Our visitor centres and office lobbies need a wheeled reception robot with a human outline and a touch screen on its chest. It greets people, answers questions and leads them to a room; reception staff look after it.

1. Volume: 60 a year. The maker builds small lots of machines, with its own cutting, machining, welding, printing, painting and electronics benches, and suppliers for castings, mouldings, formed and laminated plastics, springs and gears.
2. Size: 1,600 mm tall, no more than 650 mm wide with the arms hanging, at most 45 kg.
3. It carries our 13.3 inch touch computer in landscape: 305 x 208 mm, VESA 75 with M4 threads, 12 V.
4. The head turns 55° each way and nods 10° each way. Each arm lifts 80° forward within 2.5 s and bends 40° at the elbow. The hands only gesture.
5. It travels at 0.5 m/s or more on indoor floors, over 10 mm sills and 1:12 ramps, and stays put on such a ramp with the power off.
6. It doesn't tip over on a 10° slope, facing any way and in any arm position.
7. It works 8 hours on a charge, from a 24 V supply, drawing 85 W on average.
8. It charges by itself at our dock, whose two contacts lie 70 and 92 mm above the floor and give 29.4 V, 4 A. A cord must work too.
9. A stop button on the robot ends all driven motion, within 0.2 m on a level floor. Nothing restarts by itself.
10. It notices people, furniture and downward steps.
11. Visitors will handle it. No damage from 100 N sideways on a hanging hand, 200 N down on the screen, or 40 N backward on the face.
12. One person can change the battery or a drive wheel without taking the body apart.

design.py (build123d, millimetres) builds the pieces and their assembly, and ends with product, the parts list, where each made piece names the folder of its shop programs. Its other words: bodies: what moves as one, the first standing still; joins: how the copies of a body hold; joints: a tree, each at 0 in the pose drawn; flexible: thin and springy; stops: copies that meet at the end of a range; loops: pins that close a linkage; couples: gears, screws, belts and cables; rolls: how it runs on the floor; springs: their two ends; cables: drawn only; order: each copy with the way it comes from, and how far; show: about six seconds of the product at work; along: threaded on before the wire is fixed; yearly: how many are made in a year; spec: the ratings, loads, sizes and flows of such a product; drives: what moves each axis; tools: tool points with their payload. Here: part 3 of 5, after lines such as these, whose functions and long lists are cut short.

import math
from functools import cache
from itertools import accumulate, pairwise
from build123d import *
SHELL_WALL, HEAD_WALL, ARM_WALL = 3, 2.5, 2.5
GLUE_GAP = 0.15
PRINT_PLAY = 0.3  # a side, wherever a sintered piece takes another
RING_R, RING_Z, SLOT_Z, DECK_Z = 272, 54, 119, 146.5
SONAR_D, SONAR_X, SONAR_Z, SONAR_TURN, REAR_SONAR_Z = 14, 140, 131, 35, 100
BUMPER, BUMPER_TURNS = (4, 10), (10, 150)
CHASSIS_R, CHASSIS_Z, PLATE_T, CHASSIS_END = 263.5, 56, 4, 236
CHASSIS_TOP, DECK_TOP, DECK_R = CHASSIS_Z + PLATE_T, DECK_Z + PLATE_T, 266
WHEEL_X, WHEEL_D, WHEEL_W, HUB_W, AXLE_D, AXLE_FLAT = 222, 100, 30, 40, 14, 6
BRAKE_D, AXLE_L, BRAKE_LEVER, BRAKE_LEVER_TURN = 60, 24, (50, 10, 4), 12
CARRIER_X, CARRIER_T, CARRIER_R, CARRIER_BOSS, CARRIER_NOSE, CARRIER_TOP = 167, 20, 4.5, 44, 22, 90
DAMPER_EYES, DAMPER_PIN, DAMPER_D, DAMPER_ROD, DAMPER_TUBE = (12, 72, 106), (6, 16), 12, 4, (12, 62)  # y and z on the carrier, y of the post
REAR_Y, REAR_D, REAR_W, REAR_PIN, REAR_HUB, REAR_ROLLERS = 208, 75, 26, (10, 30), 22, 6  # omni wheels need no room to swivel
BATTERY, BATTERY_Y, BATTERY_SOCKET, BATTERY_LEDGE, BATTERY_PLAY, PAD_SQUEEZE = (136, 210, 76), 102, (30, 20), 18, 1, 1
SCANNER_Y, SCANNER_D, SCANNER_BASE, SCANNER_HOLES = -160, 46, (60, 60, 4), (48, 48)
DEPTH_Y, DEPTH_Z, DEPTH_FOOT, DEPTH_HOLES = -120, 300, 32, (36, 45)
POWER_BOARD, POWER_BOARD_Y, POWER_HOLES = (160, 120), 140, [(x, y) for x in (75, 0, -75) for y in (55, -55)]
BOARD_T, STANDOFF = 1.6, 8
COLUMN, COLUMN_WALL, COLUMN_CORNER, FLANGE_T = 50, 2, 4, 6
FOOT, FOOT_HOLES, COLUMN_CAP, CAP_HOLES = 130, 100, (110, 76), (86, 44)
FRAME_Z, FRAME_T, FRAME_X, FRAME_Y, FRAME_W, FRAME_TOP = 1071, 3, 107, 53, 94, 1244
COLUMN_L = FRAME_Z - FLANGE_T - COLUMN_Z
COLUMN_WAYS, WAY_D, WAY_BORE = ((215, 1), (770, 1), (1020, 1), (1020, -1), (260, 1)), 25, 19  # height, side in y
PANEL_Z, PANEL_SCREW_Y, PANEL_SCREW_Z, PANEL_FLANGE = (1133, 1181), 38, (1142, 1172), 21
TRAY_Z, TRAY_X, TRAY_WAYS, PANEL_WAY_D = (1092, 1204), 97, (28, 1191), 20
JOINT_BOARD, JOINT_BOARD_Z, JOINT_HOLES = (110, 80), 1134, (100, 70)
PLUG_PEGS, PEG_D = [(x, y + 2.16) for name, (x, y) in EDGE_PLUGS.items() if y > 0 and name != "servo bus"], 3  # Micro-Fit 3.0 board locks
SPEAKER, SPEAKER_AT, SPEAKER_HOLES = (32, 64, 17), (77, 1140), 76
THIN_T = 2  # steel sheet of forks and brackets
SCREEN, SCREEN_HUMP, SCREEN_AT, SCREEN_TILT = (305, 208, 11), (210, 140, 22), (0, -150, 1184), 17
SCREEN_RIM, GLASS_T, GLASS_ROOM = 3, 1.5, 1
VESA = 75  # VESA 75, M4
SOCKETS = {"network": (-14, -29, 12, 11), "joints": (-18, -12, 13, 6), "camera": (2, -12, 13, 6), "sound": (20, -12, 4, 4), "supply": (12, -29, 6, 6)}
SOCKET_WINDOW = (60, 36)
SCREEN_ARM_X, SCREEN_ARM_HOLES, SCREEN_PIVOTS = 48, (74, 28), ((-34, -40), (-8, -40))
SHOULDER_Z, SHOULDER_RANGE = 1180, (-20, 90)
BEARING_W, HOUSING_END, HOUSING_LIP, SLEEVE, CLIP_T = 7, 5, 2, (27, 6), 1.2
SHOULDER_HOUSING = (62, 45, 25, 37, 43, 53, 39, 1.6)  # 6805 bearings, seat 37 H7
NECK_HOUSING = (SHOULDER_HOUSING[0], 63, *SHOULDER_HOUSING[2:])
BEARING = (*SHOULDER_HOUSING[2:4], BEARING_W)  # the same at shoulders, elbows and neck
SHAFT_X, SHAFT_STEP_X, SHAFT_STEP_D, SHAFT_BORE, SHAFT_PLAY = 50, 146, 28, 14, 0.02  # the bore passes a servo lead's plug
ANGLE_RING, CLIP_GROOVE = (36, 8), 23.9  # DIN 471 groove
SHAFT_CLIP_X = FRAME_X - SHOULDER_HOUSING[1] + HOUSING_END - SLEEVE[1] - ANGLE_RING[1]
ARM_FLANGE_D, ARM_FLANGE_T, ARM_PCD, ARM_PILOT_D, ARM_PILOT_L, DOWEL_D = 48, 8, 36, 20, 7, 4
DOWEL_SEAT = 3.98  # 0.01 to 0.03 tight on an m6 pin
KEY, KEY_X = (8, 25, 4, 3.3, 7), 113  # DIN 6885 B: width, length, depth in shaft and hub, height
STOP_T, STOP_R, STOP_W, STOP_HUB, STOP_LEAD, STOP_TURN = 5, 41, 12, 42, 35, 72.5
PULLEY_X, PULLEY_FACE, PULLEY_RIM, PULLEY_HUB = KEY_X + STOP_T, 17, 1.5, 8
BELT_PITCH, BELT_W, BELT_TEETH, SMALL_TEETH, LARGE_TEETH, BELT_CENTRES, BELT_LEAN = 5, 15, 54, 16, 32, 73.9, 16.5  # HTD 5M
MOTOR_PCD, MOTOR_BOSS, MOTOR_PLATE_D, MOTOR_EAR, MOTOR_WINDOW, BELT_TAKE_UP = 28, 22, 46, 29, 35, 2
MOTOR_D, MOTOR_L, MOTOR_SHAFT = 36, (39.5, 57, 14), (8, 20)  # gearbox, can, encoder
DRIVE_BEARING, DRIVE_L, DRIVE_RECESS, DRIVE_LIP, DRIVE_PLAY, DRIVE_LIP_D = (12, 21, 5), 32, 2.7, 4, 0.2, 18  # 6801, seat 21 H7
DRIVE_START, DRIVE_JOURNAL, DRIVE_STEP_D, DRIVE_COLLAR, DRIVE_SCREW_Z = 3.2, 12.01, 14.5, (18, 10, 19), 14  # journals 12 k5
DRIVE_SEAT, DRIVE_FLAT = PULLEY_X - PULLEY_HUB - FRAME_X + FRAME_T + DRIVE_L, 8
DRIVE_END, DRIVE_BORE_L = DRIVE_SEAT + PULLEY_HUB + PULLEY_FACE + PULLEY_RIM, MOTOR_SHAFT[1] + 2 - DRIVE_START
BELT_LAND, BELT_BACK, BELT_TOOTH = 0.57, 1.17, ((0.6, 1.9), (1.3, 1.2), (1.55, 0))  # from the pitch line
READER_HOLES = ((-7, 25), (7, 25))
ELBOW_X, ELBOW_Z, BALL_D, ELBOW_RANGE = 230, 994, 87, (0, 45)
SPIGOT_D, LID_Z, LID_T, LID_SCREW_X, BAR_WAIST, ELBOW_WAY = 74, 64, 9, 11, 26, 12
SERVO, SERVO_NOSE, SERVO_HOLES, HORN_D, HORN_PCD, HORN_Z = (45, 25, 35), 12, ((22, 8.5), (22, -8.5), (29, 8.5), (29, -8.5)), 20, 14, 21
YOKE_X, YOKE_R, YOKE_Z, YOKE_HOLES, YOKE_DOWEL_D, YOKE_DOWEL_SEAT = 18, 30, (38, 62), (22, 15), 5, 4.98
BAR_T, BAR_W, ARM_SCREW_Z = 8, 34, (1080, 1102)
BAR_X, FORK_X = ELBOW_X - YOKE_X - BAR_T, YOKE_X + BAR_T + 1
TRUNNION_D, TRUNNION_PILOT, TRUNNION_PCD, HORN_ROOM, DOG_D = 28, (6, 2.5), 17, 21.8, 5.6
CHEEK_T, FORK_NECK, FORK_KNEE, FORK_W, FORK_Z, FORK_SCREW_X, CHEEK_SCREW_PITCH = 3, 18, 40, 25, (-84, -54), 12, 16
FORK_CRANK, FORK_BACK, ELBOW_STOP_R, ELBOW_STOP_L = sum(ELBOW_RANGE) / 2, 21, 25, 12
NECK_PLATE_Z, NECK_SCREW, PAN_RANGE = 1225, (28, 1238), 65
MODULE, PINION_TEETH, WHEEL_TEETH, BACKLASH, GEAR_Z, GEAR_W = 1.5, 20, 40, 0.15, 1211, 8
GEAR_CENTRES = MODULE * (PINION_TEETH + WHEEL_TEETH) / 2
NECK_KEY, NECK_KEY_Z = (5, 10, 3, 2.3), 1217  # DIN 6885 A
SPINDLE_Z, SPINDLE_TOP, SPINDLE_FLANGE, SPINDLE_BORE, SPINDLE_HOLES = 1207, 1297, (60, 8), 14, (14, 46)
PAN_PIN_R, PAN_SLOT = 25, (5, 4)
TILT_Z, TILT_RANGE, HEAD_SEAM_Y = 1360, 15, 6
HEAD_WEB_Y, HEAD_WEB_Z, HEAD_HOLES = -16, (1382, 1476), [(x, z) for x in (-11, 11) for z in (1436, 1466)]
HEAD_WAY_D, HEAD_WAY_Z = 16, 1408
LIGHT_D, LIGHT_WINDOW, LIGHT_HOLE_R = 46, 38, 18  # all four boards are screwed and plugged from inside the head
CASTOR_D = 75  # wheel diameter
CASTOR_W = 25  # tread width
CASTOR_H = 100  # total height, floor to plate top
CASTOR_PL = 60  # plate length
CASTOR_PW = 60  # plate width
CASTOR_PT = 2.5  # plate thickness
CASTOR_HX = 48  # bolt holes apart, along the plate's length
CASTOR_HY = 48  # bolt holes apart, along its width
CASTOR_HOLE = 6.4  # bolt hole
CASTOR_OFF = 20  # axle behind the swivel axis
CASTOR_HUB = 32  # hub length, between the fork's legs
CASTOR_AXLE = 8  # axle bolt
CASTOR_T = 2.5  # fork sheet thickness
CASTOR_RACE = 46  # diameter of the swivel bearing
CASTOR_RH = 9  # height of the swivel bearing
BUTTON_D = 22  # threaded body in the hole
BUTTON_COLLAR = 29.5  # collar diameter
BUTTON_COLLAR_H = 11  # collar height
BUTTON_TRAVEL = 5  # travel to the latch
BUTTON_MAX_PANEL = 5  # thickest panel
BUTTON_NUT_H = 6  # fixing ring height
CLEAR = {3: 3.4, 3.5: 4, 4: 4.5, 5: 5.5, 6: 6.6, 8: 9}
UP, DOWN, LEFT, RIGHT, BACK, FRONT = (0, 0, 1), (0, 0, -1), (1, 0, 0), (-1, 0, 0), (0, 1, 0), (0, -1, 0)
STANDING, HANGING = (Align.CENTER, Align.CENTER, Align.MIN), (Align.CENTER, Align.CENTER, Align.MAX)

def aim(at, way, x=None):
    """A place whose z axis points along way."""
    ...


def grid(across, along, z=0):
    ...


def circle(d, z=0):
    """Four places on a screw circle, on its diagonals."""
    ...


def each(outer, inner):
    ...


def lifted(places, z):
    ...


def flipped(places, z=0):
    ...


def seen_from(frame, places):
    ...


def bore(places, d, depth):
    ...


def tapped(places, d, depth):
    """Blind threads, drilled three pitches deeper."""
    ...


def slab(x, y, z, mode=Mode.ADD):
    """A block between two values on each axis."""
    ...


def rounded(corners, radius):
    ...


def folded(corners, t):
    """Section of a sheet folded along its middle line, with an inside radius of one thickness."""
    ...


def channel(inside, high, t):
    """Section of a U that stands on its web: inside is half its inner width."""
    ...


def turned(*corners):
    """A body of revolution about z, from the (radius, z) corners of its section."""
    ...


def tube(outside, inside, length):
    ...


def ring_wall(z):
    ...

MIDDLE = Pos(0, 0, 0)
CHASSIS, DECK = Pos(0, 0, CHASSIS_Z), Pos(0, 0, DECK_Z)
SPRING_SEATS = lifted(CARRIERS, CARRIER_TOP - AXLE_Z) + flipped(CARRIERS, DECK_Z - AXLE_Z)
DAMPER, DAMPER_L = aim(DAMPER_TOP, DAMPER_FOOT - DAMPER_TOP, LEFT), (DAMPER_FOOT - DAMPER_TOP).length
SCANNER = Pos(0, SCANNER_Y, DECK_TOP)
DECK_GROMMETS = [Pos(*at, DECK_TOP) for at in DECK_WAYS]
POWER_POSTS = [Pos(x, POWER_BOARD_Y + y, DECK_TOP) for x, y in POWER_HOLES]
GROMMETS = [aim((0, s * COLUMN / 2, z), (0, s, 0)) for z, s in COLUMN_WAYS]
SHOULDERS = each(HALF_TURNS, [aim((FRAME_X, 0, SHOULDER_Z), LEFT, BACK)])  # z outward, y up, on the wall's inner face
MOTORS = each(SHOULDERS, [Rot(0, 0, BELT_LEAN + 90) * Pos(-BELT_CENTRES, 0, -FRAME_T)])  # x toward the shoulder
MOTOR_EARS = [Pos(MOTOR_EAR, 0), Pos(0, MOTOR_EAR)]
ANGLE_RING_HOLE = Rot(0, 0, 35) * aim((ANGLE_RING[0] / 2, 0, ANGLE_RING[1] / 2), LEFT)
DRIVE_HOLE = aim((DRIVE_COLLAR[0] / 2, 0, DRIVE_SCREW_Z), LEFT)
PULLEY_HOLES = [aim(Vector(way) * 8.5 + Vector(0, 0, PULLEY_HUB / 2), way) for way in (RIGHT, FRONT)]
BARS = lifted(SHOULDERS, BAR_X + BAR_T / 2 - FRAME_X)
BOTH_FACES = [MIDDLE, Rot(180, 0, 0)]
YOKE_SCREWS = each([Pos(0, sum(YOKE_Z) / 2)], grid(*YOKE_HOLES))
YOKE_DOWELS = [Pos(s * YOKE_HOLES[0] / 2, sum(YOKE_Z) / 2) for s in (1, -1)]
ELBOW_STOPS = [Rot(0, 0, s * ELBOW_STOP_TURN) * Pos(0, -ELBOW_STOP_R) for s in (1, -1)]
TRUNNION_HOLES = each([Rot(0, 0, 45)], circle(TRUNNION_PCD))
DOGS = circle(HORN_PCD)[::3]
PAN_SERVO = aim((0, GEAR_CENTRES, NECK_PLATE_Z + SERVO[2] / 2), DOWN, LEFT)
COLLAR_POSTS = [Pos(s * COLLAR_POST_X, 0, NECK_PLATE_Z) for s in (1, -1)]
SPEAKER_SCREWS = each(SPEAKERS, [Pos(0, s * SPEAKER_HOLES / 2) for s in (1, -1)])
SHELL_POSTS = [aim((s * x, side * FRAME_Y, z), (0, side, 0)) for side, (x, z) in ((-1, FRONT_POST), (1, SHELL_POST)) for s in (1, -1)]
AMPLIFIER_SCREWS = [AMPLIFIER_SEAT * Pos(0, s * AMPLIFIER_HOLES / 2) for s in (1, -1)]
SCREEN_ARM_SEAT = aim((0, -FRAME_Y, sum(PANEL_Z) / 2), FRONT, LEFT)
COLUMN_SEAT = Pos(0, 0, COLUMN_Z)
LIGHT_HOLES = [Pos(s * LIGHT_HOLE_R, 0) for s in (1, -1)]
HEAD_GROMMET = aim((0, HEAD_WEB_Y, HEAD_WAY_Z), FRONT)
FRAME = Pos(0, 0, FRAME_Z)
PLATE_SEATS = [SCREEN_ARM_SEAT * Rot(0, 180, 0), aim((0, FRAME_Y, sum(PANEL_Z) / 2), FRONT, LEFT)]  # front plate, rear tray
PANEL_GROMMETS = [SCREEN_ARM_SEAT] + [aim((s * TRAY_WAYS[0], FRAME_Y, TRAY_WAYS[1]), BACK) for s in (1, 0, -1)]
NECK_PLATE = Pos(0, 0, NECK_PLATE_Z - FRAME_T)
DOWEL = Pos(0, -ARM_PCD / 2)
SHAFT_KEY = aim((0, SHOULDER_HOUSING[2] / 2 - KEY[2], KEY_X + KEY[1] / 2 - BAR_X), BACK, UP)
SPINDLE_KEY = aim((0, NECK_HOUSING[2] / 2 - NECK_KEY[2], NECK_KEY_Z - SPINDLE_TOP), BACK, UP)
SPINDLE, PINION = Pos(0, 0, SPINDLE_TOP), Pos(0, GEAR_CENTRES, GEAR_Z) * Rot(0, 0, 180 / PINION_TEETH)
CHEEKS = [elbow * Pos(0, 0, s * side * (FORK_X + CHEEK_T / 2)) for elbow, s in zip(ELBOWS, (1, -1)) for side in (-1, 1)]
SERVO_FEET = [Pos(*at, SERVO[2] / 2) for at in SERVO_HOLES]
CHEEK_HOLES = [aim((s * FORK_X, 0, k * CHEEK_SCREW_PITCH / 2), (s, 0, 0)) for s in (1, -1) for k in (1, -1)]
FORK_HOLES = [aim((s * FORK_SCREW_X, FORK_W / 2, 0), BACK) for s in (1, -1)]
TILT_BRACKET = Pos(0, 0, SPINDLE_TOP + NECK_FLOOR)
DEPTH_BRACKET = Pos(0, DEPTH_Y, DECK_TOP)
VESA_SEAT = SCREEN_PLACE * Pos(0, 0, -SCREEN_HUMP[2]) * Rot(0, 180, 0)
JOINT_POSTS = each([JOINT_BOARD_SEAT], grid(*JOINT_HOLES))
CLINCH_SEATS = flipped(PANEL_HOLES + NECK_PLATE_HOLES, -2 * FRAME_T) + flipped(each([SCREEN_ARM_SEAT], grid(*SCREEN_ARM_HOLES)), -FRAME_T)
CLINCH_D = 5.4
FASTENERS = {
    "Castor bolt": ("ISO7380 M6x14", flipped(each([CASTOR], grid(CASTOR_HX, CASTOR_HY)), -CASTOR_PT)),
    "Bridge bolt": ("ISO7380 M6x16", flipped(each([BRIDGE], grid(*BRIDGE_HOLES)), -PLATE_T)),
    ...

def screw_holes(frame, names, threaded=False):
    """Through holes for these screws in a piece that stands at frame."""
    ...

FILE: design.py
def make_deck():
    with BuildPart() as deck:
        with BuildSketch():
            Circle(DECK_R)
        extrude(amount=PLATE_T)
        bore(seen_from(DECK, DECK_GROMMETS), WAY_D, PLATE_T)
        bore([DECK.inverse() * SCANNER], SCANNER_D + 2, PLATE_T)
        screw_holes(DECK, ["Deck screw", "Foot bolt"])
        screw_holes(DECK, ["Ring screw", "Case screw", "Scanner screw", "Hem screw"], threaded=True)
        bore(seen_from(DECK, SPRING_SEATS[2:]), 4, PLATE_T)
        bore(seen_from(DECK, POWER_POSTS), 3, PLATE_T)
    return deck.part


def make_depth_bracket():
    middle, high = THIN_T / 2, DEPTH_Z - DECK_TOP + 12
    with BuildPart() as bracket:
        extrude(Plane.YZ * folded([(DEPTH_FOOT, middle), (-middle, middle), (-middle, high)], THIN_T), amount=DEPTH_HOLES[1] / 2 + 7.5, both=True)
        screw_holes(DEPTH_BRACKET, ["Case screw", "Depth camera screw"])
    return bracket.part


# ================================================================ column and chest frame
def make_column():
    with BuildPart() as column:
        with BuildSketch():
            RectangleRounded(COLUMN, COLUMN, COLUMN_CORNER)
            RectangleRounded(COLUMN - 2 * COLUMN_WALL, COLUMN - 2 * COLUMN_WALL, COLUMN_CORNER - COLUMN_WALL, mode=Mode.SUBTRACT)
        extrude(amount=COLUMN_L)
        bore(seen_from(COLUMN_SEAT, GROMMETS), WAY_D, 2 * COLUMN_WALL)
        bore(seen_from(COLUMN_SEAT, FASTENERS["Rib screw"][1]), CLEAR[6], 2 * COLUMN)  # the ribs find their own height
    return column.part


def column_flange(size, holes, d):
    with BuildPart() as flange:
        with BuildSketch():
            RectangleRounded(*size, 8)
            Circle(COLUMN / 2 - 7, mode=Mode.SUBTRACT)
        extrude(amount=FLANGE_T)
        bore(grid(*holes, FLANGE_T), d, FLANGE_T)
    return flange.part


def make_column_foot():
    return column_flange((FOOT, FOOT), (FOOT_HOLES, FOOT_HOLES), CLEAR[8])


def make_column_cap():
    return column_flange(COLUMN_CAP, CAP_HOLES, 6)


def make_chest_frame():
    """A U whose walls carry the shoulder housings and, in slots, the motors."""
    with BuildPart() as frame:
        extrude(Plane.XZ * channel(FRAME_X, FRAME_TOP - FRAME_Z, FRAME_T), amount=FRAME_W / 2, both=True)
        for motor in seen_from(FRAME, MOTORS):
            with BuildSketch(Plane(motor)):
                SlotCenterToCenter(2 * BELT_TAKE_UP, MOTOR_WINDOW)
                with Locations(*MOTOR_EARS):
                    SlotCenterToCenter(2 * BELT_TAKE_UP, CLEAR[4])
            extrude(amount=2 * FRAME_T, mode=Mode.SUBTRACT)
        bore(seen_from(FRAME, lifted(SHOULDERS, FRAME_T)), SHOULDER_HOUSING[4] + 0.3, FRAME_T)
        bore([Pos(0, 0, FRAME_T)], COLUMN - 14, FRAME_T)
        screw_holes(FRAME, ["Frame screw", "Panel screw", "Housing screw", "Stop screw"])
    return frame.part


def cross_member(flange, width):
    """A shallow U that fits between the chest frame's walls."""
    with BuildPart() as member:
        extrude(Plane.XZ * channel(FRAME_X - FRAME_T, flange, FRAME_T), amount=width / 2, both=True)
    return member.part


def make_front_plate():
    with BuildPart() as plate:
        add(cross_member(PANEL_FLANGE, PANEL_Z[1] - PANEL_Z[0]))
        bore(seen_from(PLATE_SEATS[0], CLINCH_SEATS), CLINCH_D, FRAME_T)
        bore(seen_from(PLATE_SEATS[0], AMPLIFIER_SCREWS + SHELL_POSTS[:2]), 3, FRAME_T)
        bore([Pos(0, 0, FRAME_T)], PANEL_WAY_D, FRAME_T)  # cable way to the screen
    return plate.part


def make_rear_tray():
    """Carries the joint board, the loudspeakers and the top of the back shell."""
    seat = PLATE_SEATS[1]
    with BuildPart() as tray:
        add(cross_member(PANEL_FLANGE, PANEL_Z[1] - PANEL_Z[0]))
        with BuildSketch():
            with Locations((0, sum(TRAY_Z) / 2 - seat.position.Z)):
                RectangleRounded(2 * TRAY_X, TRAY_Z[1] - TRAY_Z[0], 6)
        extrude(amount=FRAME_T)
        bore(seen_from(seat, CLINCH_SEATS), CLINCH_D, FRAME_T)
        bore(seen_from(seat, JOINT_POSTS + SPEAKER_SCREWS + SHELL_POSTS[2:]), 3, FRAME_T)
        bore(seen_from(seat, PANEL_GROMMETS[1:]), PANEL_WAY_D, FRAME_T)
    return tray.part


def make_neck_plate():
    with BuildPart() as plate:
        add(cross_member(PANEL_FLANGE + 3, FRAME_W - 20))
        with BuildSketch():
            with Locations((SERVO[0] / 2 - SERVO_NOSE, GEAR_CENTRES - 10)):  # tongue for the pan servo
                RectangleRounded(SERVO[0] + 16, SERVO[1] + 28, 5)
        extrude(amount=FRAME_T)
        bore([Pos(0, 0, FRAME_T)], NECK_HOUSING[4] + 0.3, FRAME_T)
        bore([Pos(0, GEAR_CENTRES, FRAME_T)], HORN_D + 2, FRAME_T)
        bore(seen_from(NECK_PLATE, CLINCH_SEATS), CLINCH_D, FRAME_T)
        bore(seen_from(NECK_PLATE, COLLAR_POSTS), 3, FRAME_T)
        screw_holes(NECK_PLATE, ["Housing screw", "Pan servo screw"])
    return plate.part


def make_screen_arm():
    """Reaches through the front shell; the screen's bracket is bolted to its cheeks."""
    pivots = seen_from(SCREEN_ARM_SEAT, FASTENERS["Pivot screw"][1])
    half, slope = (PANEL_Z[1] - PANEL_Z[0]) / 2, math.tan(math.radians(SCREEN_TILT))
    reach = round(pivots[0].position.Z + slope * pivots[0].position.Y) + 9
    with BuildPart() as arm:
        extrude(Plane.XZ * channel(SCREEN_ARM_X - THIN_T - 0.1, 2 * reach, THIN_T), amount=half, both=True)
        extrude(Plane.YZ * rounded([(-half, -20), (half, -20), (half, reach - slope * half), (-half, reach + slope * half)], 6),
                amount=2 * SCREEN_ARM_X, both=True, mode=Mode.INTERSECT)
        bore(pivots, CLINCH_D, 3 * THIN_T)
        bore([Pos(0, 0, THIN_T)], PANEL_WAY_D + 8, THIN_T)  # round the front plate's grommet
        screw_holes(SCREEN_ARM_SEAT, ["Screen arm screw"])
    return arm.part


def make_screen_bracket():
    """VESA 75 plate with two cheeks."""
    (low, deep), (high, _) = SCREEN_PIVOTS
    with BuildPart() as bracket:
        with BuildSketch(Plane.XZ.offset(-(low + high) / 2)):
            add(channel(SCREEN_ARM_X, 8 - deep - SCREEN_HUMP[2], THIN_T))
        extrude(amount=(high - low) / 2 + 8, both=True)
        fillet(bracket.edges().filter_by(Axis.X).group_by(Axis.Z)[-1], 6)
        with BuildSketch():
            RectangleRounded(VESA + 13, VESA + 17, 4)
        extrude(amount=THIN_T)
        with BuildSketch(), Locations((0, (low + high) / 2)):
            RectangleRounded(*SOCKET_WINDOW, 4)
        extrude(amount=THIN_T, mode=Mode.SUBTRACT)
        screw_holes(VESA_SEAT, ["VESA screw", "Pivot screw"])
    return bracket.part


# ================================================================ shoulder and arm
def housing(sizes):
    """Two bearings lie between the lip and a circlip. The mounting face is z = 0."""
    outside, length, _, seat, spigot, screws, groove, slot = sizes
    clip = HOUSING_END - length
    with BuildPart() as part:
        add(turned((seat / 2 - 1.3, HOUSING_LIP), (spigot / 2 - 0.5, HOUSING_LIP), (spigot / 2, HOUSING_LIP - 0.5), (spigot / 2, 0),
                   (outside / 2 - 0.5, 0), (outside / 2, -0.5), (outside / 2, 0.5 - length), (outside / 2 - 0.5, -length),
                   (seat / 2 + 0.5, -length), (seat / 2, 0.5 - length), (seat / 2, clip - slot), (groove / 2, clip - slot),
                   (groove / 2, clip), (seat / 2, clip), (seat / 2, 0), (seat / 2 - 1.3, 0)))
        tapped(circle(screws), 4, 11)
    return part.part


def make_shoulder_housing():
    with BuildPart() as part:
        add(housing(SHOULDER_HOUSING))
        tapped(flipped([Pos(*at) for at in READER_HOLES], -SHOULDER_HOUSING[1]), 3, 7)
    return part.part


def bearing_spacer(sizes):
    return tube(sizes[3] - 0.2, sizes[3] - 3, sizes[1] - HOUSING_END - 2 * BEARING_W)


def make_shoulder_spacer():
    return bearing_spacer(SHOULDER_HOUSING)


def make_shaft_sleeve():
    return tube(SLEEVE[0], SHOULDER_HOUSING[2] + 0.1, SLEEVE[1])


def make_shoulder_shaft():
    """Hollow for the elbow's lead. The flange's face is z = 0."""
    end, step, journal = SHAFT_X - BAR_X, SHAFT_STEP_X - BAR_X, (SHOULDER_HOUSING[2] - SHAFT_PLAY) / 2
    clip, pilot = SHAFT_CLIP_X - BAR_X, (ARM_PILOT_D - SHAFT_PLAY) / 2
    with BuildPart() as shaft:
        add(turned((SHAFT_BORE / 2, end), (journal - 0.5, end), (journal, end + 0.5), (journal, clip - CLIP_T - 0.1), (CLIP_GROOVE / 2, clip - CLIP_T - 0.1),
                   (CLIP_GROOVE / 2, clip), (journal, clip), (journal, step), (SHAFT_STEP_D / 2, step), (SHAFT_STEP_D / 2, -ARM_FLANGE_T),
                   (ARM_FLANGE_D / 2, -ARM_FLANGE_T), (ARM_FLANGE_D / 2, 0), (pilot, 0), (pilot, ARM_PILOT_L - 0.5), (pilot - 0.5, ARM_PILOT_L),
                   (SHAFT_BORE / 2, ARM_PILOT_L)))
        with BuildSketch(Plane(SHAFT_KEY)):
            SlotCenterToCenter(KEY[1], KEY[0])
        extrude(amount=KEY[0], mode=Mode.SUBTRACT)
        bore(circle(ARM_PCD), CLEAR[4], ARM_FLANGE_T)
        bore([DOWEL], DOWEL_SEAT, ARM_FLANGE_T)
    return shaft.part


def keyed_bore(d, key):
    """A hub's bore with its keyway on +y."""
    with BuildSketch() as hole:
        Circle(d / 2)
        Rectangle(key[0] + 0.05, d / 2 + key[3], align=(Align.CENTER, Align.MIN))
    return hole.sketch


def make_stop_arm():
    """Meets the head of a stop screw two degrees beyond each end of the range. It lies in the stack under the shaft's circlip, so both faces are ground, to 0.02."""
    with BuildPart() as arm:
        with BuildSketch():
            Circle(STOP_HUB / 2)
            with Locations(Rot(0, 0, 90 + STOP_LEAD) * Pos(STOP_R / 2, 0)):
                SlotCenterToCenter(STOP_R + 2, STOP_W)
            add(keyed_bore(SHOULDER_HOUSING[2] + 0.3, (KEY[0] + 0.25, *KEY[1:])), mode=Mode.SUBTRACT)
        extrude(amount=STOP_T / 2, both=True)
    return arm.part


def make_motor_plate():
    with BuildPart() as plate:
        with BuildSketch():
            Circle(MOTOR_PLATE_D / 2)
            with Locations(*[Rot(0, 0, turn) * Pos(MOTOR_EAR / 2, 0) for turn in (0, 90)]):
                SlotCenterToCenter(MOTOR_EAR, 16)
            Circle(DRIVE_LIP_D / 2, mode=Mode.SUBTRACT)
        extrude(amount=FRAME_T)
        screw_holes(MOTORS[0], ["Motor screw"])
        bore(lifted(MOTOR_EARS, FRAME_T), CLINCH_D, FRAME_T)
    return plate.part

def make_drive_housing():
    """Centred on the gearbox's boss; two bearings lie between its lip and the motor plate."""
    boss, lip, seat = MOTOR_BOSS / 2 + 0.05, DRIVE_LIP - DRIVE_PLAY, DRIVE_BEARING[1] / 2
    with BuildPart() as part:
        add(turned((boss, 0), (MOTOR_D / 2, 0), (MOTOR_D / 2, DRIVE_L), (seat + 0.3, DRIVE_L), (seat, DRIVE_L - 0.3), (seat, lip), (DRIVE_LIP_D / 2, lip),
                   (DRIVE_LIP_D / 2, DRIVE_RECESS), (boss, DRIVE_RECESS)))
        bore(circle(MOTOR_PCD, DRIVE_L), CLEAR[3], DRIVE_L)
        bore([DRIVE_HOLE * Pos(0, 0, MOTOR_D / 2)], 5, MOTOR_D / 2)  # way to the coupling screw
    return part.part


def drive_shaft_steps():
    """Diameter, start and end of each step of the small pulley's shaft."""
    collar, low, high = DRIVE_COLLAR
    ends = (DRIVE_START, DRIVE_LIP + DRIVE_BEARING[2], low, high, DRIVE_L - DRIVE_BEARING[2], DRIVE_SEAT, DRIVE_END)
    sizes = (DRIVE_JOURNAL, DRIVE_STEP_D, collar, DRIVE_STEP_D, DRIVE_JOURNAL, MOTOR_SHAFT[0] - SHAFT_PLAY)
    return [(d, *span) for d, span in zip(sizes, pairwise(ends))]


def make_drive_shaft():
    """The gear motor's shaft enters one end; the other has a flat for the pulley's set screw."""
    d = MOTOR_SHAFT[0]
    with BuildPart() as shaft:
        add(turned((0, DRIVE_START), *[(size / 2, z) for size, *span in drive_shaft_steps() for z in span], (0, DRIVE_END)))
        rims = shaft.edges().filter_by(GeomType.CIRCLE)
        chamfer([rim for rim in rims if round(rim.arc_center.Z, 2) in (DRIVE_START, DRIVE_END) or (round(rim.arc_center.Z, 2) == DRIVE_SEAT and rim.radius > d / 2)], 0.3)
        bore(flipped([MIDDLE], DRIVE_START), d, DRIVE_BORE_L)  # 8 H7
        bore([DRIVE_HOLE], 4, DRIVE_COLLAR[0] / 2)
        slab((-d, 1 - d / 2), (-d, d), (DRIVE_SEAT + 0.5, DRIVE_SEAT + 0.5 + DRIVE_FLAT), Mode.SUBTRACT)
    return shaft.part


def yoke_side(top):
    """A bearing's seat, open toward +z, under a shank of this height; the elbow's axis is z."""
    face = [Pos(0, 0, BAR_T / 2)]
    with BuildPart() as side:
        with BuildSketch():
            Circle(YOKE_R)
            RectangleRounded(BAR_W, top, 2, align=(Align.CENTER, Align.MIN))
        extrude(amount=BAR_T / 2, both=True)
        bore(face, BEARING[1], BEARING_W)  # 37 H7
        bore(face, BEARING[1] - 2.6, BAR_T)
        bore(each(face, ELBOW_STOPS), DOWEL_SEAT, BAR_T)
        bore(each(face, YOKE_DOWELS), YOKE_DOWEL_D, BAR_T)
    return side.part


def make_arm_bar():
    """The bone of the upper arm: shaft flange at the top, the inner side of the elbow's yoke at the foot."""
    drop = SHOULDER_Z - ELBOW_Z
    with BuildPart() as bar:
        add(Pos(0, -drop) * Rot(0, 180, 0) * yoke_side(drop))
        Cylinder(ARM_FLANGE_D / 2 + 1, BAR_T)
        with Locations(*[(s * (BAR_WAIST / 2 + 5), LID_Z + LID_T / 2 - drop) for s in (1, -1)]):
            Box(10, LID_T + 2 * PRINT_PLAY, BAR_T, mode=Mode.SUBTRACT)
        bore([Pos(0, 0, BAR_T / 2)], ARM_PILOT_D, BAR_T)  # 20 H7
        bore(lifted([DOWEL], BAR_T / 2), DOWEL_D, BAR_T)
        bore(circle(ARM_PCD, BAR_T / 2), 4, BAR_T)
        bore(each([Pos(0, -drop, BAR_T / 2)], YOKE_SCREWS), 4, BAR_T)
        screw_holes(BARS[0], ["Arm screw"], threaded=True)
        screw_holes(BARS[0], ["Elbow servo screw"])
    return bar.part


def make_elbow_plate():
    with BuildPart() as plate:
        add(yoke_side(YOKE_Z[1]))
        bore(lifted(YOKE_SCREWS, BAR_T / 2), CLEAR[4], BAR_T)
    return plate.part


def make_yoke_block():
    """The servo's plug is reached through it."""
    with BuildPart() as part:
        slab((-BAR_W / 2, BAR_W / 2), YOKE_Z, (-YOKE_X, YOKE_X))
        bore(lifted(YOKE_SCREWS, YOKE_X), CLEAR[4], 2 * YOKE_X)
        bore(lifted(YOKE_DOWELS, YOKE_X), YOKE_DOWEL_SEAT, 2 * YOKE_X)
        bore([aim((0, YOKE_Z[1], 0), BACK)], ELBOW_WAY, YOKE_Z[1] - YOKE_Z[0])
    return part.part


def make_trunnion():
    """Runs in an elbow bearing, clear of the servo's horn. Two screw heads on the horn stand in its holes, and pass torque only."""
    start, seat, journal, (pilot, long) = FORK_X - 1 - BEARING_W, FORK_X - 1, (BEARING[0] - SHAFT_PLAY) / 2, TRUNNION_PILOT
    room, pin = HORN_D / 2 + 0.3, (pilot - 2 * SHAFT_PLAY) / 2
    with BuildPart() as trunnion:
        add(turned((0, HORN_ROOM), (room, HORN_ROOM), (room, start), (journal - 0.3, start), (journal, start + 0.3), (journal, seat), (TRUNNION_D / 2, seat),
                   (TRUNNION_D / 2, FORK_X), (pin, FORK_X), (pin, FORK_X + long - 0.3), (pin - 0.3, FORK_X + long), (0, FORK_X + long)))
        bore(lifted(DOGS, FORK_X), DOG_D, FORK_X - HORN_ROOM)
        bore(lifted(TRUNNION_HOLES, FORK_X), 3, FORK_X - HORN_ROOM)
    return trunnion.part


def link(a, b, width):
    """A strip with round ends between two points."""
    return SlotCenterPoint(((a[0] + b[0]) / 2, (a[1] + b[1]) / 2), b, width)


def make_fork_cheek():
    """From a trunnion to the fork block. Its neck is cranked back, so that it swings evenly between the stop pins."""
    knee, (low, high) = tuple(Vector(0, -FORK_KNEE).rotate(Axis.Z, FORK_CRANK))[:2], FORK_Z
    with BuildPart() as cheek:
        with BuildSketch():
            Circle(TRUNNION_D / 2)
            link((0, 0), knee, FORK_NECK)
            link(knee, (0, high), FORK_NECK)
            with Locations((0, high + FORK_NECK / 2)):
                RectangleRounded(FORK_W, high - low + FORK_NECK / 2, 4, align=(Align.CENTER, Align.MAX))
            Rectangle(2 * FORK_BACK, -2 * low, mode=Mode.INTERSECT)  # the knee passes the forearm's mouth
        extrude(amount=CHEEK_T / 2, both=True)
        bore([Pos(0, 0, CHEEK_T / 2)], TRUNNION_PILOT[0], CHEEK_T)  # 6 H7
        screw_holes(CHEEKS[1], ["Trunnion screw", "Cheek screw"])
    return cheek.part


def make_fork_block():
    """Closes the two cheeks into a frame, and stands in the forearm's socket."""
    with BuildPart() as part:
        Box(2 * FORK_X, FORK_W, FORK_Z[1] - FORK_Z[0])
        tapped(CHEEK_HOLES, 4, 10.5)
        tapped(FORK_HOLES, 4, 13.5)
    return part.part


# ================================================================ neck
def pan_slot():
    """Its ends stop the head two degrees beyond the range."""
    with BuildSketch() as slot:
        SlotArc(CenterArc((0, 0), PAN_PIN_R, -PAN_RANGE - 1, 2 * PAN_RANGE + 2), PAN_SLOT[0])
    return slot.sketch


def make_neck_housing():
    with BuildPart() as part:
        add(housing(NECK_HOUSING))
        extrude(Pos(0, 0, -NECK_HOUSING[1]) * pan_slot(), amount=PAN_SLOT[1], dir=UP, mode=Mode.SUBTRACT)
    return part.part


def make_neck_spacer():
    return bearing_spacer(NECK_HOUSING)


def make_neck_spindle():
    """Hollow for the head's leads. The flange's face is z = 0."""
    end, clip, journal = SPINDLE_Z - SPINDLE_TOP, GEAR_Z - SPINDLE_TOP, (NECK_HOUSING[2] - SHAFT_PLAY) / 2
    step, (flange, thick) = NECK_PLATE_Z + NECK_HOUSING[1] - HOUSING_END - SPINDLE_TOP, SPINDLE_FLANGE
    with BuildPart() as spindle:
        add(turned((SPINDLE_BORE / 2, end), (journal - 0.5, end), (journal, end + 0.5), (journal, clip - CLIP_T - 0.1), (CLIP_GROOVE / 2, clip - CLIP_T - 0.1),
                   (CLIP_GROOVE / 2, clip), (journal, clip), (journal, step), (SLEEVE[0] / 2, step), (SLEEVE[0] / 2, -thick), (flange / 2, -thick),
                   (flange / 2, 0), (SPINDLE_BORE / 2, 0)))
        with BuildSketch(Plane(SPINDLE_KEY)):
            SlotOverall(NECK_KEY[1], NECK_KEY[0])
        extrude(amount=NECK_KEY[0], mode=Mode.SUBTRACT)
        bore(grid(*SPINDLE_HOLES), 4, thick)
        bore([Pos(PAN_PIN_R, 0)], DOWEL_SEAT, thick)
    return spindle.part


def spur(teeth):
    """Outline of a 20 degree involute gear with a tooth on +x."""
    pitch = MODULE * teeth / 2
    base, root, tip = pitch * math.cos(math.radians(20)), pitch - 1.25 * MODULE, pitch + MODULE

    def flank(r):
        roll = math.acos(min(base / r, 1))
        return math.degrees((math.pi * MODULE - 2 * BACKLASH) / (4 * pitch) + math.tan(math.radians(20)) - math.radians(20) - math.tan(roll) + roll)

    def at(r, turn):
        return Vector(r, 0).rotate(Axis.Z, turn)

    start, step = max(base, root + MODULE / 3), 360 / teeth
    radii = (start, (start + tip) / 2, tip)
    with BuildSketch() as outline:
        with BuildLine():
            for k in range(teeth):
                for s in (1, -1):
                    ThreePointArc(*[at(r, k * step + s * flank(r)) for r in radii])
                Line(at(tip, k * step - flank(tip)), at(tip, k * step + flank(tip)))
                gap = step / 2 - flank(start)
                Polyline(*[at(r, (k + 0.5) * step + s * gap) for r, s in ((start, -1), (root, -0.7), (root, 0.7), (start, 1))])
        make_face()
    return outline.sketch


def make_pan_wheel():
    """Keyed to the spindle; its nose bears on the lower bearing's inner ring."""
    nose = NECK_PLATE_Z - GEAR_Z
    with BuildPart() as wheel:
        extrude(spur(WHEEL_TEETH), amount=GEAR_W)
        Cylinder(NECK_HOUSING[3] / 2, nose - HOUSING_LIP - 0.5, align=STANDING)
        Cylinder(NECK_HOUSING[2] / 2 + 1.7, nose, align=STANDING)
        extrude(keyed_bore(NECK_HOUSING[2], NECK_KEY), amount=nose, mode=Mode.SUBTRACT)
    return wheel.part


def make_pan_pinion():
    high = PAN_SERVO.position.Z - HORN_Z - GEAR_Z
    with BuildPart() as pinion:
        extrude(spur(PINION_TEETH), amount=GEAR_W)
        Cylinder(HORN_D / 2, high, align=STANDING)
        Hole(3)
        screw_holes(PINION, ["Pinion screw"])
    return pinion.part


def make_tilt_bracket():
    """One of two angles that hold the tilt servo between them."""
    high, leg = TILT_Z - TILT_BRACKET.position.Z - SERVO_HOLES[0][0] + 5, (SERVO[2] + THIN_T) / 2
    with BuildPart() as bracket:
        extrude(Plane.XZ * folded([(1, THIN_T / 2), (leg, THIN_T / 2), (leg, high)], THIN_T), amount=SPINDLE_HOLES[1] / 2 + 6, both=True)
        fillet(bracket.edges().filter_by(Axis.X).group_by(Axis.Z)[-1], 9)
        bore([Pos(0, 0, THIN_T)], SPINDLE_BORE + 2, THIN_T)
        screw_holes(TILT_BRACKET, ["Neck screw", "Tilt servo screw"])
    return bracket.part


def make_head_fork():
    """Its web carries the face; its cheeks reach down to both horns of the tilt servo, whose axis is its x."""
    low, high = (z - TILT_Z for z in HEAD_WEB_Z)
    with BuildSketch(Plane.YZ) as side:
        Circle(HORN_D / 2 + 2)
        Polygon((-10, 0), (10, 0), (10, low + 20), (2, high), (HEAD_WEB_Y - 1, high), (HEAD_WEB_Y - 1, low), (-10, low), align=None)
    with BuildPart() as fork:
        extrude(Pos(0, HEAD_WEB_Y) * channel(HORN_Z + 0.05, -2 * HEAD_WEB_Y, THIN_T), amount=high, both=True)
        extrude(side.sketch, amount=high, both=True, mode=Mode.INTERSECT)
        screw_holes(Pos(0, 0, TILT_Z), ["Tilt horn screw", "Face screw"])
        bore([Pos(0, 0, -TILT_Z) * HEAD_GROMMET], HEAD_WAY_D, THIN_T)
    return fork.part


# ================================================================ circuit boards
def board(size, holes):
    with BuildPart() as part:
        with BuildSketch():
            RectangleRounded(*size, 3)
        extrude(amount=BOARD_T)
        bore(lifted(holes, BOARD_T), 3.2, BOARD_T)
    return part.part


def make_power_board():
    return board(POWER_BOARD, [Pos(*at) for at in POWER_HOLES])


def make_joint_board():
    with BuildPart() as part:
        add(board(JOINT_BOARD, grid(*JOINT_HOLES)))
        bore([Pos(*at, BOARD_T) for at in PLUG_PEGS], PEG_D, BOARD_T)
    return part.part


def make_light_board():
    with BuildPart() as part:
        Cylinder(LIGHT_D / 2, BOARD_T, align=STANDING)
        bore(lifted(LIGHT_HOLES, BOARD_T), 2.4, BOARD_T)
    return part.part


# ================================================================ bought units
def make_hub_stator():
    """Axle with its flat underneath, brake, and the wound core; z points outward. The brake's release lever is drawn fixed."""
    face, journal, hub = CARRIER_X + CARRIER_T / 2 - WHEEL_X, AXLE_D / 2 - 0.01, -HUB_W / 2 - 2
    with BuildPart() as stator:
        add(turned((0, face - AXLE_L), (journal, face - AXLE_L), (journal, face), (10, face), (10, face + 1), (BRAKE_D / 2, face + 1), (BRAKE_D / 2, hub),
                   (10, hub), (10, -12), (36, -12), (36, 12), (journal, 12), (journal, 16), (0, 16)))
        slab((-AXLE_D, AXLE_D), (-AXLE_D, -AXLE_FLAT), (face - AXLE_L, face), Mode.SUBTRACT)
        with BuildSketch(Plane.XY.offset((face + hub) / 2)), Locations(Rot(0, 0, -BRAKE_LEVER_TURN) * Pos(BRAKE_LEVER[0] / 2, 0)):
            SlotOverall(*BRAKE_LEVER[:2])
        extrude(amount=BRAKE_LEVER[2])
    return stator.part


def make_hub_rotor():
    tyre, hub = WHEEL_W / 2, HUB_W / 2
    with BuildPart() as rotor:
        with BuildSketch(Plane.XZ) as section:
            Polygon((10.05, -hub), (22, -hub), (38, -tyre), (WHEEL_D / 2, -tyre), (WHEEL_D / 2, tyre), (38, tyre), (22, hub), (0, hub),
                    (0, 16.1), (7.05, 16.1), (7.05, 12.1), (36.5, 12.1), (36.5, -12.1), (10.05, -12.1), align=None)
            fillet(section.vertices().group_by(Axis.X)[-1], 7)
        revolve(axis=Axis.Z)
    return rotor.part


def make_castor_plate():
    with BuildPart() as plate:
        with Locations((0, 0, -CASTOR_PT / 2)):
            Box(CASTOR_PL, CASTOR_PW, CASTOR_PT)
        fillet(plate.edges().filter_by(Axis.Z), 2.5 * CASTOR_PT)
        with GridLocations(CASTOR_HX, CASTOR_HY, 2, 2):
            Hole(CASTOR_HOLE / 2)
        with Locations((0, 0, -CASTOR_PT)):  # upper ball race
            Cone(0.36 * CASTOR_RACE, 0.46 * CASTOR_RACE, 0.45 * CASTOR_RH, rotation=(180, 0, 0), align=(Align.CENTER, Align.CENTER, Align.MIN))
        floor = CASTOR_PT + CASTOR_RH + CASTOR_T
        Cylinder(CASTOR_AXLE / 2 + 1, floor + 0.2, align=HANGING)  # king pin, riveted under the fork
        with Locations((0, 0, -floor - 0.2)):
            Cone(0.8 * CASTOR_AXLE + 1, 0.6 * CASTOR_AXLE, 0.3 * CASTOR_AXLE, rotation=(180, 0, 0), align=(Align.CENTER, Align.CENTER, Align.MIN))
        Cylinder(0.8 * CASTOR_AXLE, CASTOR_PT, mode=Mode.SUBTRACT)  # the pin's head lies sunk in the plate
    return plate.part


def make_castor_fork():
    top, axle = -CASTOR_PT - CASTOR_RH, CASTOR_D / 2 - CASTOR_H
    with BuildPart() as fork:
        with BuildSketch(Plane.YZ):  # bent sheet: a crown and two legs
            with Locations((0, top - CASTOR_H)):
                RectangleRounded(CASTOR_HUB + 2 * CASTOR_T, 2 * CASTOR_H, 2.5 * CASTOR_T)
                RectangleRounded(CASTOR_HUB, 2 * CASTOR_H - 2 * CASTOR_T, 1.5 * CASTOR_T, mode=Mode.SUBTRACT)
        extrude(amount=2 * CASTOR_D, both=True)
        with BuildSketch(Plane.XZ):  # outline from the side
            with Locations((-CASTOR_OFF, axle)):
                Circle(1.3 * CASTOR_AXLE)
            with Locations((0, top - CASTOR_RH / 2)):
                Rectangle(CASTOR_RACE, CASTOR_RH)
            make_hull()
        extrude(amount=CASTOR_D, both=True, mode=Mode.INTERSECT)
        with Locations((0, 0, top)):  # lower ball race
            Cone(CASTOR_RACE / 2, 0.46 * CASTOR_RACE, 0.5 * CASTOR_RH, align=(Align.CENTER, Align.CENTER, Align.MIN))
        with Locations((0, 0, top)):
            Cylinder(CASTOR_AXLE / 2 + 1.1, 3 * CASTOR_RH, mode=Mode.SUBTRACT)
        with Locations(Location((-CASTOR_OFF, 0, axle), (90, 0, 0))):
            Cylinder(CASTOR_AXLE / 2, CASTOR_HUB + 2 * CASTOR_T + 1.6 * CASTOR_AXLE)
        for side in (-1, 1):  # bolt head and nut
            with BuildSketch(Plane((-CASTOR_OFF, side * (CASTOR_HUB / 2 + CASTOR_T), axle), (1, 0, 0), (0, side, 0))):
                RegularPolygon(0.8 * CASTOR_AXLE, 6, major_radius=False)
            extrude(amount=0.65 * CASTOR_AXLE)
    return fork.part


def make_castor_wheel():
    with BuildPart() as wheel:
        with Locations(Location((-CASTOR_OFF, 0, CASTOR_D / 2 - CASTOR_H), (90, 0, 0))):
            Cylinder(CASTOR_D / 2, CASTOR_W)
        fillet(wheel.edges().filter_by(GeomType.CIRCLE), 0.16 * CASTOR_W)
        for side in (-1, 1):
            with Locations(Location((-CASTOR_OFF, side * CASTOR_W / 2, CASTOR_D / 2 - CASTOR_H), (90, 0, 0))):
                Cylinder(0.38 * CASTOR_D, 0.06 * CASTOR_W, mode=Mode.SUBTRACT)  # the rim lies in from the tread
                Cylinder(0.33 * CASTOR_D, 0.6 * CASTOR_W, mode=Mode.SUBTRACT)
        with Locations(Location((-CASTOR_OFF, 0, CASTOR_D / 2 - CASTOR_H), (90, 0, 0))):
            Cylinder(0.9 * CASTOR_AXLE + 2, CASTOR_HUB - 0.4)
            Cylinder(CASTOR_AXLE / 2 + 0.1, 2 * CASTOR_HUB, mode=Mode.SUBTRACT)
    return wheel.part


def block(size, corner):
    with BuildPart() as part:
        with BuildSketch():
            RectangleRounded(*size[:2], corner)
        extrude(amount=size[2])
    return part.part


def make_rear_wheel():
    """Two rows of rollers let it run sideways too. They are drawn fixed."""
    rim, row = REAR_D / 2, REAR_W / 4
    half = rim * math.sin(math.radians(100 / REAR_ROLLERS))
    end = math.sqrt(rim * rim - half * half)
    with BuildPart() as roller:
        with BuildSketch():
            with BuildLine():
                ThreePointArc((end, -half), (rim, 0), (end, half))
                Polyline((end, half), (rim - row, half), (rim - row, -half), (end, -half))
            make_face()
        revolve(axis=Axis((rim - row, 0, 0), BACK))
    with BuildPart() as wheel:
        Cylinder(REAR_HUB / 2, REAR_PIN[1] - 0.3)
        Cylinder(rim - row - 2, REAR_W - 6)
        for s in (1, -1):
            with Locations((0, 0, s * row)), PolarLocations(0, REAR_ROLLERS, (1 - s) * 90 / REAR_ROLLERS):
                add(roller.part)
        Hole(REAR_PIN[0] / 2 + 0.05)
    return wheel.part


def damper_eye(z, neck, d):
    """A ring with a rubber-mounted sleeve, on a neck that ends at this height."""
    with BuildPart() as eye:
        with Locations(aim((0, 0, z), LEFT)):
            Cylinder(DAMPER_PIN[0] + 1, 8)
            Cylinder(DAMPER_PIN[0] / 2 + 1.5, DAMPER_PIN[1] - 0.3)
        with Locations((0, 0, (z + neck) / 2)):
            Cylinder(d / 2, abs(neck - z))
        bore([aim((DAMPER_PIN[1], 0, z), LEFT)], DAMPER_PIN[0] + 0.1, 2 * DAMPER_PIN[1])
    return eye.part


def make_damper_tube():
    start, end = DAMPER_TUBE
    with BuildPart() as damper:
        add(damper_eye(0, start, DAMPER_D / 2))
        add(turned((0, start), (DAMPER_D / 2, start), (DAMPER_D / 2, end), (0, end)))
        bore([Pos(0, 0, end)], DAMPER_ROD + 0.1, end - start - 3)
    return damper.part


def make_damper_rod():
    return damper_eye(DAMPER_L, sum(DAMPER_TUBE) / 2, DAMPER_ROD)


def make_bumper_switch():
    """As it is stuck into the ring."""
    (thick, high), span = BUMPER, BUMPER_TURNS[1] - BUMPER_TURNS[0]
    low, top = ((ring_wall(z) - SHELL_WALL - GLUE_GAP, z) for z in (RING_Z, RING_Z + high))
    with BuildPart() as switch:
        with BuildSketch(Plane(Rot(0, 0, -span / 2) * Plane.XZ.location)):
            Polygon(low, top, (top[0] - thick, top[1]), (low[0] - thick, low[1]), align=None)
        revolve(axis=Axis.Z, revolution_arc=span)
    return switch.part


def make_battery():
    """Socket and handle face the door."""
    end = BATTERY[1] / 2
    with BuildPart() as battery:
        add(block(BATTERY, 6))
        with Locations(aim((BATTERY_SOCKET[0], end, BATTERY_SOCKET[1]), BACK, LEFT)):  # sunk XT60 socket
            Box(16, 8.5, 8, align=HANGING, mode=Mode.SUBTRACT)
        slab((-35, 35), (end - 18, end), (BATTERY[2] - 36, BATTERY[2] - 6), Mode.SUBTRACT)
        slab((-35, 35), (end - 3, end), (BATTERY[2] - 16, BATTERY[2] - 6))
    return battery.part


def cased(unit, fins):
    """A boxed unit on a flange with four holes."""
    _, (wide, long, high), pitch = unit
    with BuildPart() as case:
        add(block((wide, pitch[1] + 10, THIN_T), 4))
        add(block((wide, long, high), 3))
        for k in range(fins):
            x = 7 * (k - (fins - 1) / 2)
            slab((x - 2, x + 2), (-long, long), (high - 5, high), Mode.SUBTRACT)
        bore(grid(*pitch, THIN_T), CLEAR[4], THIN_T)
    return case.part


def make_scanner():
    """Its turning head hangs through the deck into the slot."""
    with BuildPart() as scanner:
        add(block(SCANNER_BASE, 5))
        add(block((38, 38, 20), 6))
        Cylinder(SCANNER_D / 2, DECK_TOP - SLOT_Z - 2.5, align=HANGING)
        bore(grid(*SCANNER_HOLES, SCANNER_BASE[2]), CLEAR[3], SCANNER_BASE[2])
    return scanner.part


def make_depth_camera():
    with BuildPart() as camera:
        add(block((90, 25, 25), 12))
        bore([Pos(x, 0, 25) for x in (-32, -16, 4, 32)], 10, 1)
        bore(flipped([Pos(s * DEPTH_HOLES[1] / 2, 0) for s in (1, -1)]), 3, 6)
    return camera.part


def barrel_sensor():
    """Sonars, cliff sensors and the dock receiver are pushed into their holes up to the rim."""
    return turned((0, -16), (SONAR_D / 2, -16), (SONAR_D / 2, 0), (SONAR_D / 2 + 1, 0), (SONAR_D / 2 + 1, 1), (0, 1.2))


def eared(size, pitch):
    with BuildPart() as part:
        add(block(size, 4))
        add(block((10, pitch + 8, THIN_T), 4))
        bore([Pos(0, s * pitch / 2, THIN_T) for s in (1, -1)], CLEAR[3], THIN_T)
    return part.part


def make_speaker():
    with BuildPart() as speaker:
        add(eared(SPEAKER, SPEAKER_HOLES))
        with BuildSketch(Plane.XY.offset(SPEAKER[2])):  # cone
            SlotOverall(SPEAKER[1] - 10, SPEAKER[0] - 6, rotation=90)
        extrude(amount=-4, taper=55, mode=Mode.SUBTRACT)
    return speaker.part


def glass_outline(room):
    with BuildSketch() as outline:
        RectangleRounded(*[size - 2 * (SCREEN_RIM - room) for size in SCREEN[:2]], 3 + room)
    return outline.sketch


def make_screen_case():
    """The glass's face is z = 0."""
    with BuildPart() as case:
        add(Pos(0, 0, -SCREEN[2]) * block(SCREEN, 6))
        fillet(case.edges().group_by(Axis.Z)[0], 4)
        add(Pos(0, 0, -SCREEN_HUMP[2]) * block(SCREEN_HUMP, 14))
        extrude(glass_outline(GLASS_ROOM), amount=-GLASS_T, mode=Mode.SUBTRACT)
        bore(flipped(grid(VESA, VESA), -SCREEN_HUMP[2]), 4, 8)
        with BuildSketch(Plane.XY.offset(-SCREEN_HUMP[2])):
            for x, y, wide, high in SOCKETS.values():
                with Locations((x, y)):
                    Circle(wide / 2) if wide == high else Rectangle(wide, high)
        extrude(amount=8, mode=Mode.SUBTRACT)
    return case.part


def make_screen_glass():
    with BuildPart() as glass:
        extrude(glass_outline(0), amount=-GLASS_T)
    return glass.part


def make_gear_motor():
    gearbox, can, encoder = accumulate(MOTOR_L)
    with BuildPart() as motor:
        add(turned((0, -encoder), (16, -encoder), (16, -can), (17.8, -can), (17.8, -gearbox), (MOTOR_D / 2, -gearbox), (MOTOR_D / 2, 0),
                   (MOTOR_BOSS / 2, 0), (MOTOR_BOSS / 2, 2.5), (4.05, 2.5), (4.05, -12.1), (0, -12.1)))
        bore(circle(MOTOR_PCD), 3, 7)
    return motor.part


def make_gear_motor_shaft():
    d, length = MOTOR_SHAFT
    with BuildPart() as shaft:
        add(turned((0, -12), (d / 2, -12), (d / 2, length), (0, length)))
        slab((d / 2 - 1, d), (-d, d), (length - 15, length), Mode.SUBTRACT)
    return shaft.part


def pulley(teeth, hub, phase, flanged):
    """HTD 5M; the hub's end is z = 0. Only the small one has flanges, so that the belt slides onto the large one from the side."""
    tip = teeth * BELT_PITCH / math.tau - BELT_LAND
    with BuildPart() as part:
        with BuildSketch(Plane.XY.offset(PULLEY_HUB)):
            Circle(tip)
            with PolarLocations(tip, teeth, phase):
                SlotOverall(4.3, 3.2, mode=Mode.SUBTRACT)
        extrude(amount=PULLEY_FACE + 2 * PULLEY_RIM)
        if flanged:
            with Locations((0, 0, PULLEY_HUB), (0, 0, PULLEY_HUB + PULLEY_RIM + PULLEY_FACE)):
                Cylinder(round(tip + 2), PULLEY_RIM, align=STANDING)
        Cylinder(hub / 2, PULLEY_HUB, align=STANDING)
    return part.part


def make_motor_pulley():
    with BuildPart() as part:
        add(pulley(SMALL_TEETH, 17, 0, True))
        Hole(MOTOR_SHAFT[0] / 2)
        bore(PULLEY_HOLES, 4, 6)
    return part.part


def make_shoulder_pulley():
    with BuildPart() as part:
        add(pulley(LARGE_TEETH, 38, -90 - BELT_LEAN, False))
        extrude(keyed_bore(SHOULDER_HOUSING[2], KEY), amount=40, mode=Mode.SUBTRACT)
    return part.part


def make_belt():
    """The motor's axis is z, and the shoulder lies on +x."""
    small, large = (teeth * BELT_PITCH / math.tau for teeth in (SMALL_TEETH, LARGE_TEETH))
    lean = math.asin((large - small) / BELT_CENTRES)
    wrap, run = small * (math.pi / 2 - lean), BELT_CENTRES * math.cos(lean)

    def point(along, out):
        """On the upper half of the loop, from behind the small pulley."""
        on_run = min(max(along - wrap, 0), run)
        turn = min(along, wrap) / small + max(along - wrap - run, 0) / large
        r = small + (large - small) * on_run / run + out
        return BELT_CENTRES * on_run / run - r * math.cos(turn), r * math.sin(turn)

    half = BELT_TEETH * BELT_PITCH / 2
    tooth = [(-u, depth) for u, depth in BELT_TOOTH[::-1]] + list(BELT_TOOTH)
    inside = [point(along, -BELT_LAND - depth) for k in range(BELT_TEETH // 2 + 1) for u, depth in tooth if 0 < (along := k * BELT_PITCH + u) < half]
    with BuildPart() as belt:
        with BuildSketch():
            with BuildLine():
                ThreePointArc(*[point(along, BELT_BACK) for along in (0, wrap / 2, wrap)])
                Line(point(wrap, BELT_BACK), point(wrap + run, BELT_BACK))
                ThreePointArc(*[point(along, BELT_BACK) for along in (wrap + run, half - 9, half)])
                mirror(about=Plane.XZ)
            make_face()
            Polygon(*[(x, -y) for x, y in inside], *inside[::-1], align=None, mode=Mode.SUBTRACT)
        extrude(amount=BELT_W / 2, both=True)
    return belt.part


def make_angle_ring():
    with BuildPart() as ring:
        add(tube(ANGLE_RING[0], SHOULDER_HOUSING[2], ANGLE_RING[1]))
        bore([ANGLE_RING_HOLE], 3, ANGLE_RING[0] / 2)
    return ring.part


def make_angle_reader():
    with BuildPart() as reader:
        slab((-11, 11), (ANGLE_RING[0] / 2 + 0.8, SHOULDER_HOUSING[0] / 2 - 1), (-7, 0))
        bore([Pos(*at) for at in READER_HOLES], CLEAR[3], 7)
    return reader.part


def make_servo_case():
    """The output's axis is z."""
    length, width, thick = SERVO
    with BuildPart() as case:
        add(Pos(length / 2 - SERVO_NOSE, 0, -thick / 2) * block(SERVO, 2))
        Hole(4.05)
        bore(lifted(BOTH_FACES, thick / 2), HORN_D + 0.2, 1.5)
        bore(each(BOTH_FACES, SERVO_FEET), 3, 7)
    return case.part


def make_servo_output():
    """A horn at one end and an idler at the other."""
    face = SERVO[2] / 2 - 1.4
    with BuildPart() as output:
        add(turned((0, -HORN_Z), (HORN_D / 2, -HORN_Z), (HORN_D / 2, -face), (4, -face), (4, face), (HORN_D / 2, face), (HORN_D / 2, HORN_Z), (0, HORN_Z)))
        bore(circle(HORN_PCD, HORN_Z), 3, 2 * HORN_Z)
    return output.part


def make_button_body():
    with BuildPart() as body:
        Cylinder(BUTTON_COLLAR / 2, BUTTON_COLLAR_H, align=(Align.CENTER, Align.CENTER, Align.MIN))
        fillet(body.edges().group_by(Axis.Z)[-1], 1.2)
        Cylinder(BUTTON_D / 2, BUTTON_MAX_PANEL + BUTTON_NUT_H + 2, rotation=(180, 0, 0), align=(Align.CENTER, Align.CENTER, Align.MIN))
        with Locations((0, 0, BUTTON_COLLAR_H)):
            Cylinder(0.41 * BUTTON_D + 0.15, 2 * BUTTON_TRAVEL + 2, mode=Mode.SUBTRACT)  # the head's stem slides here
    return body.part
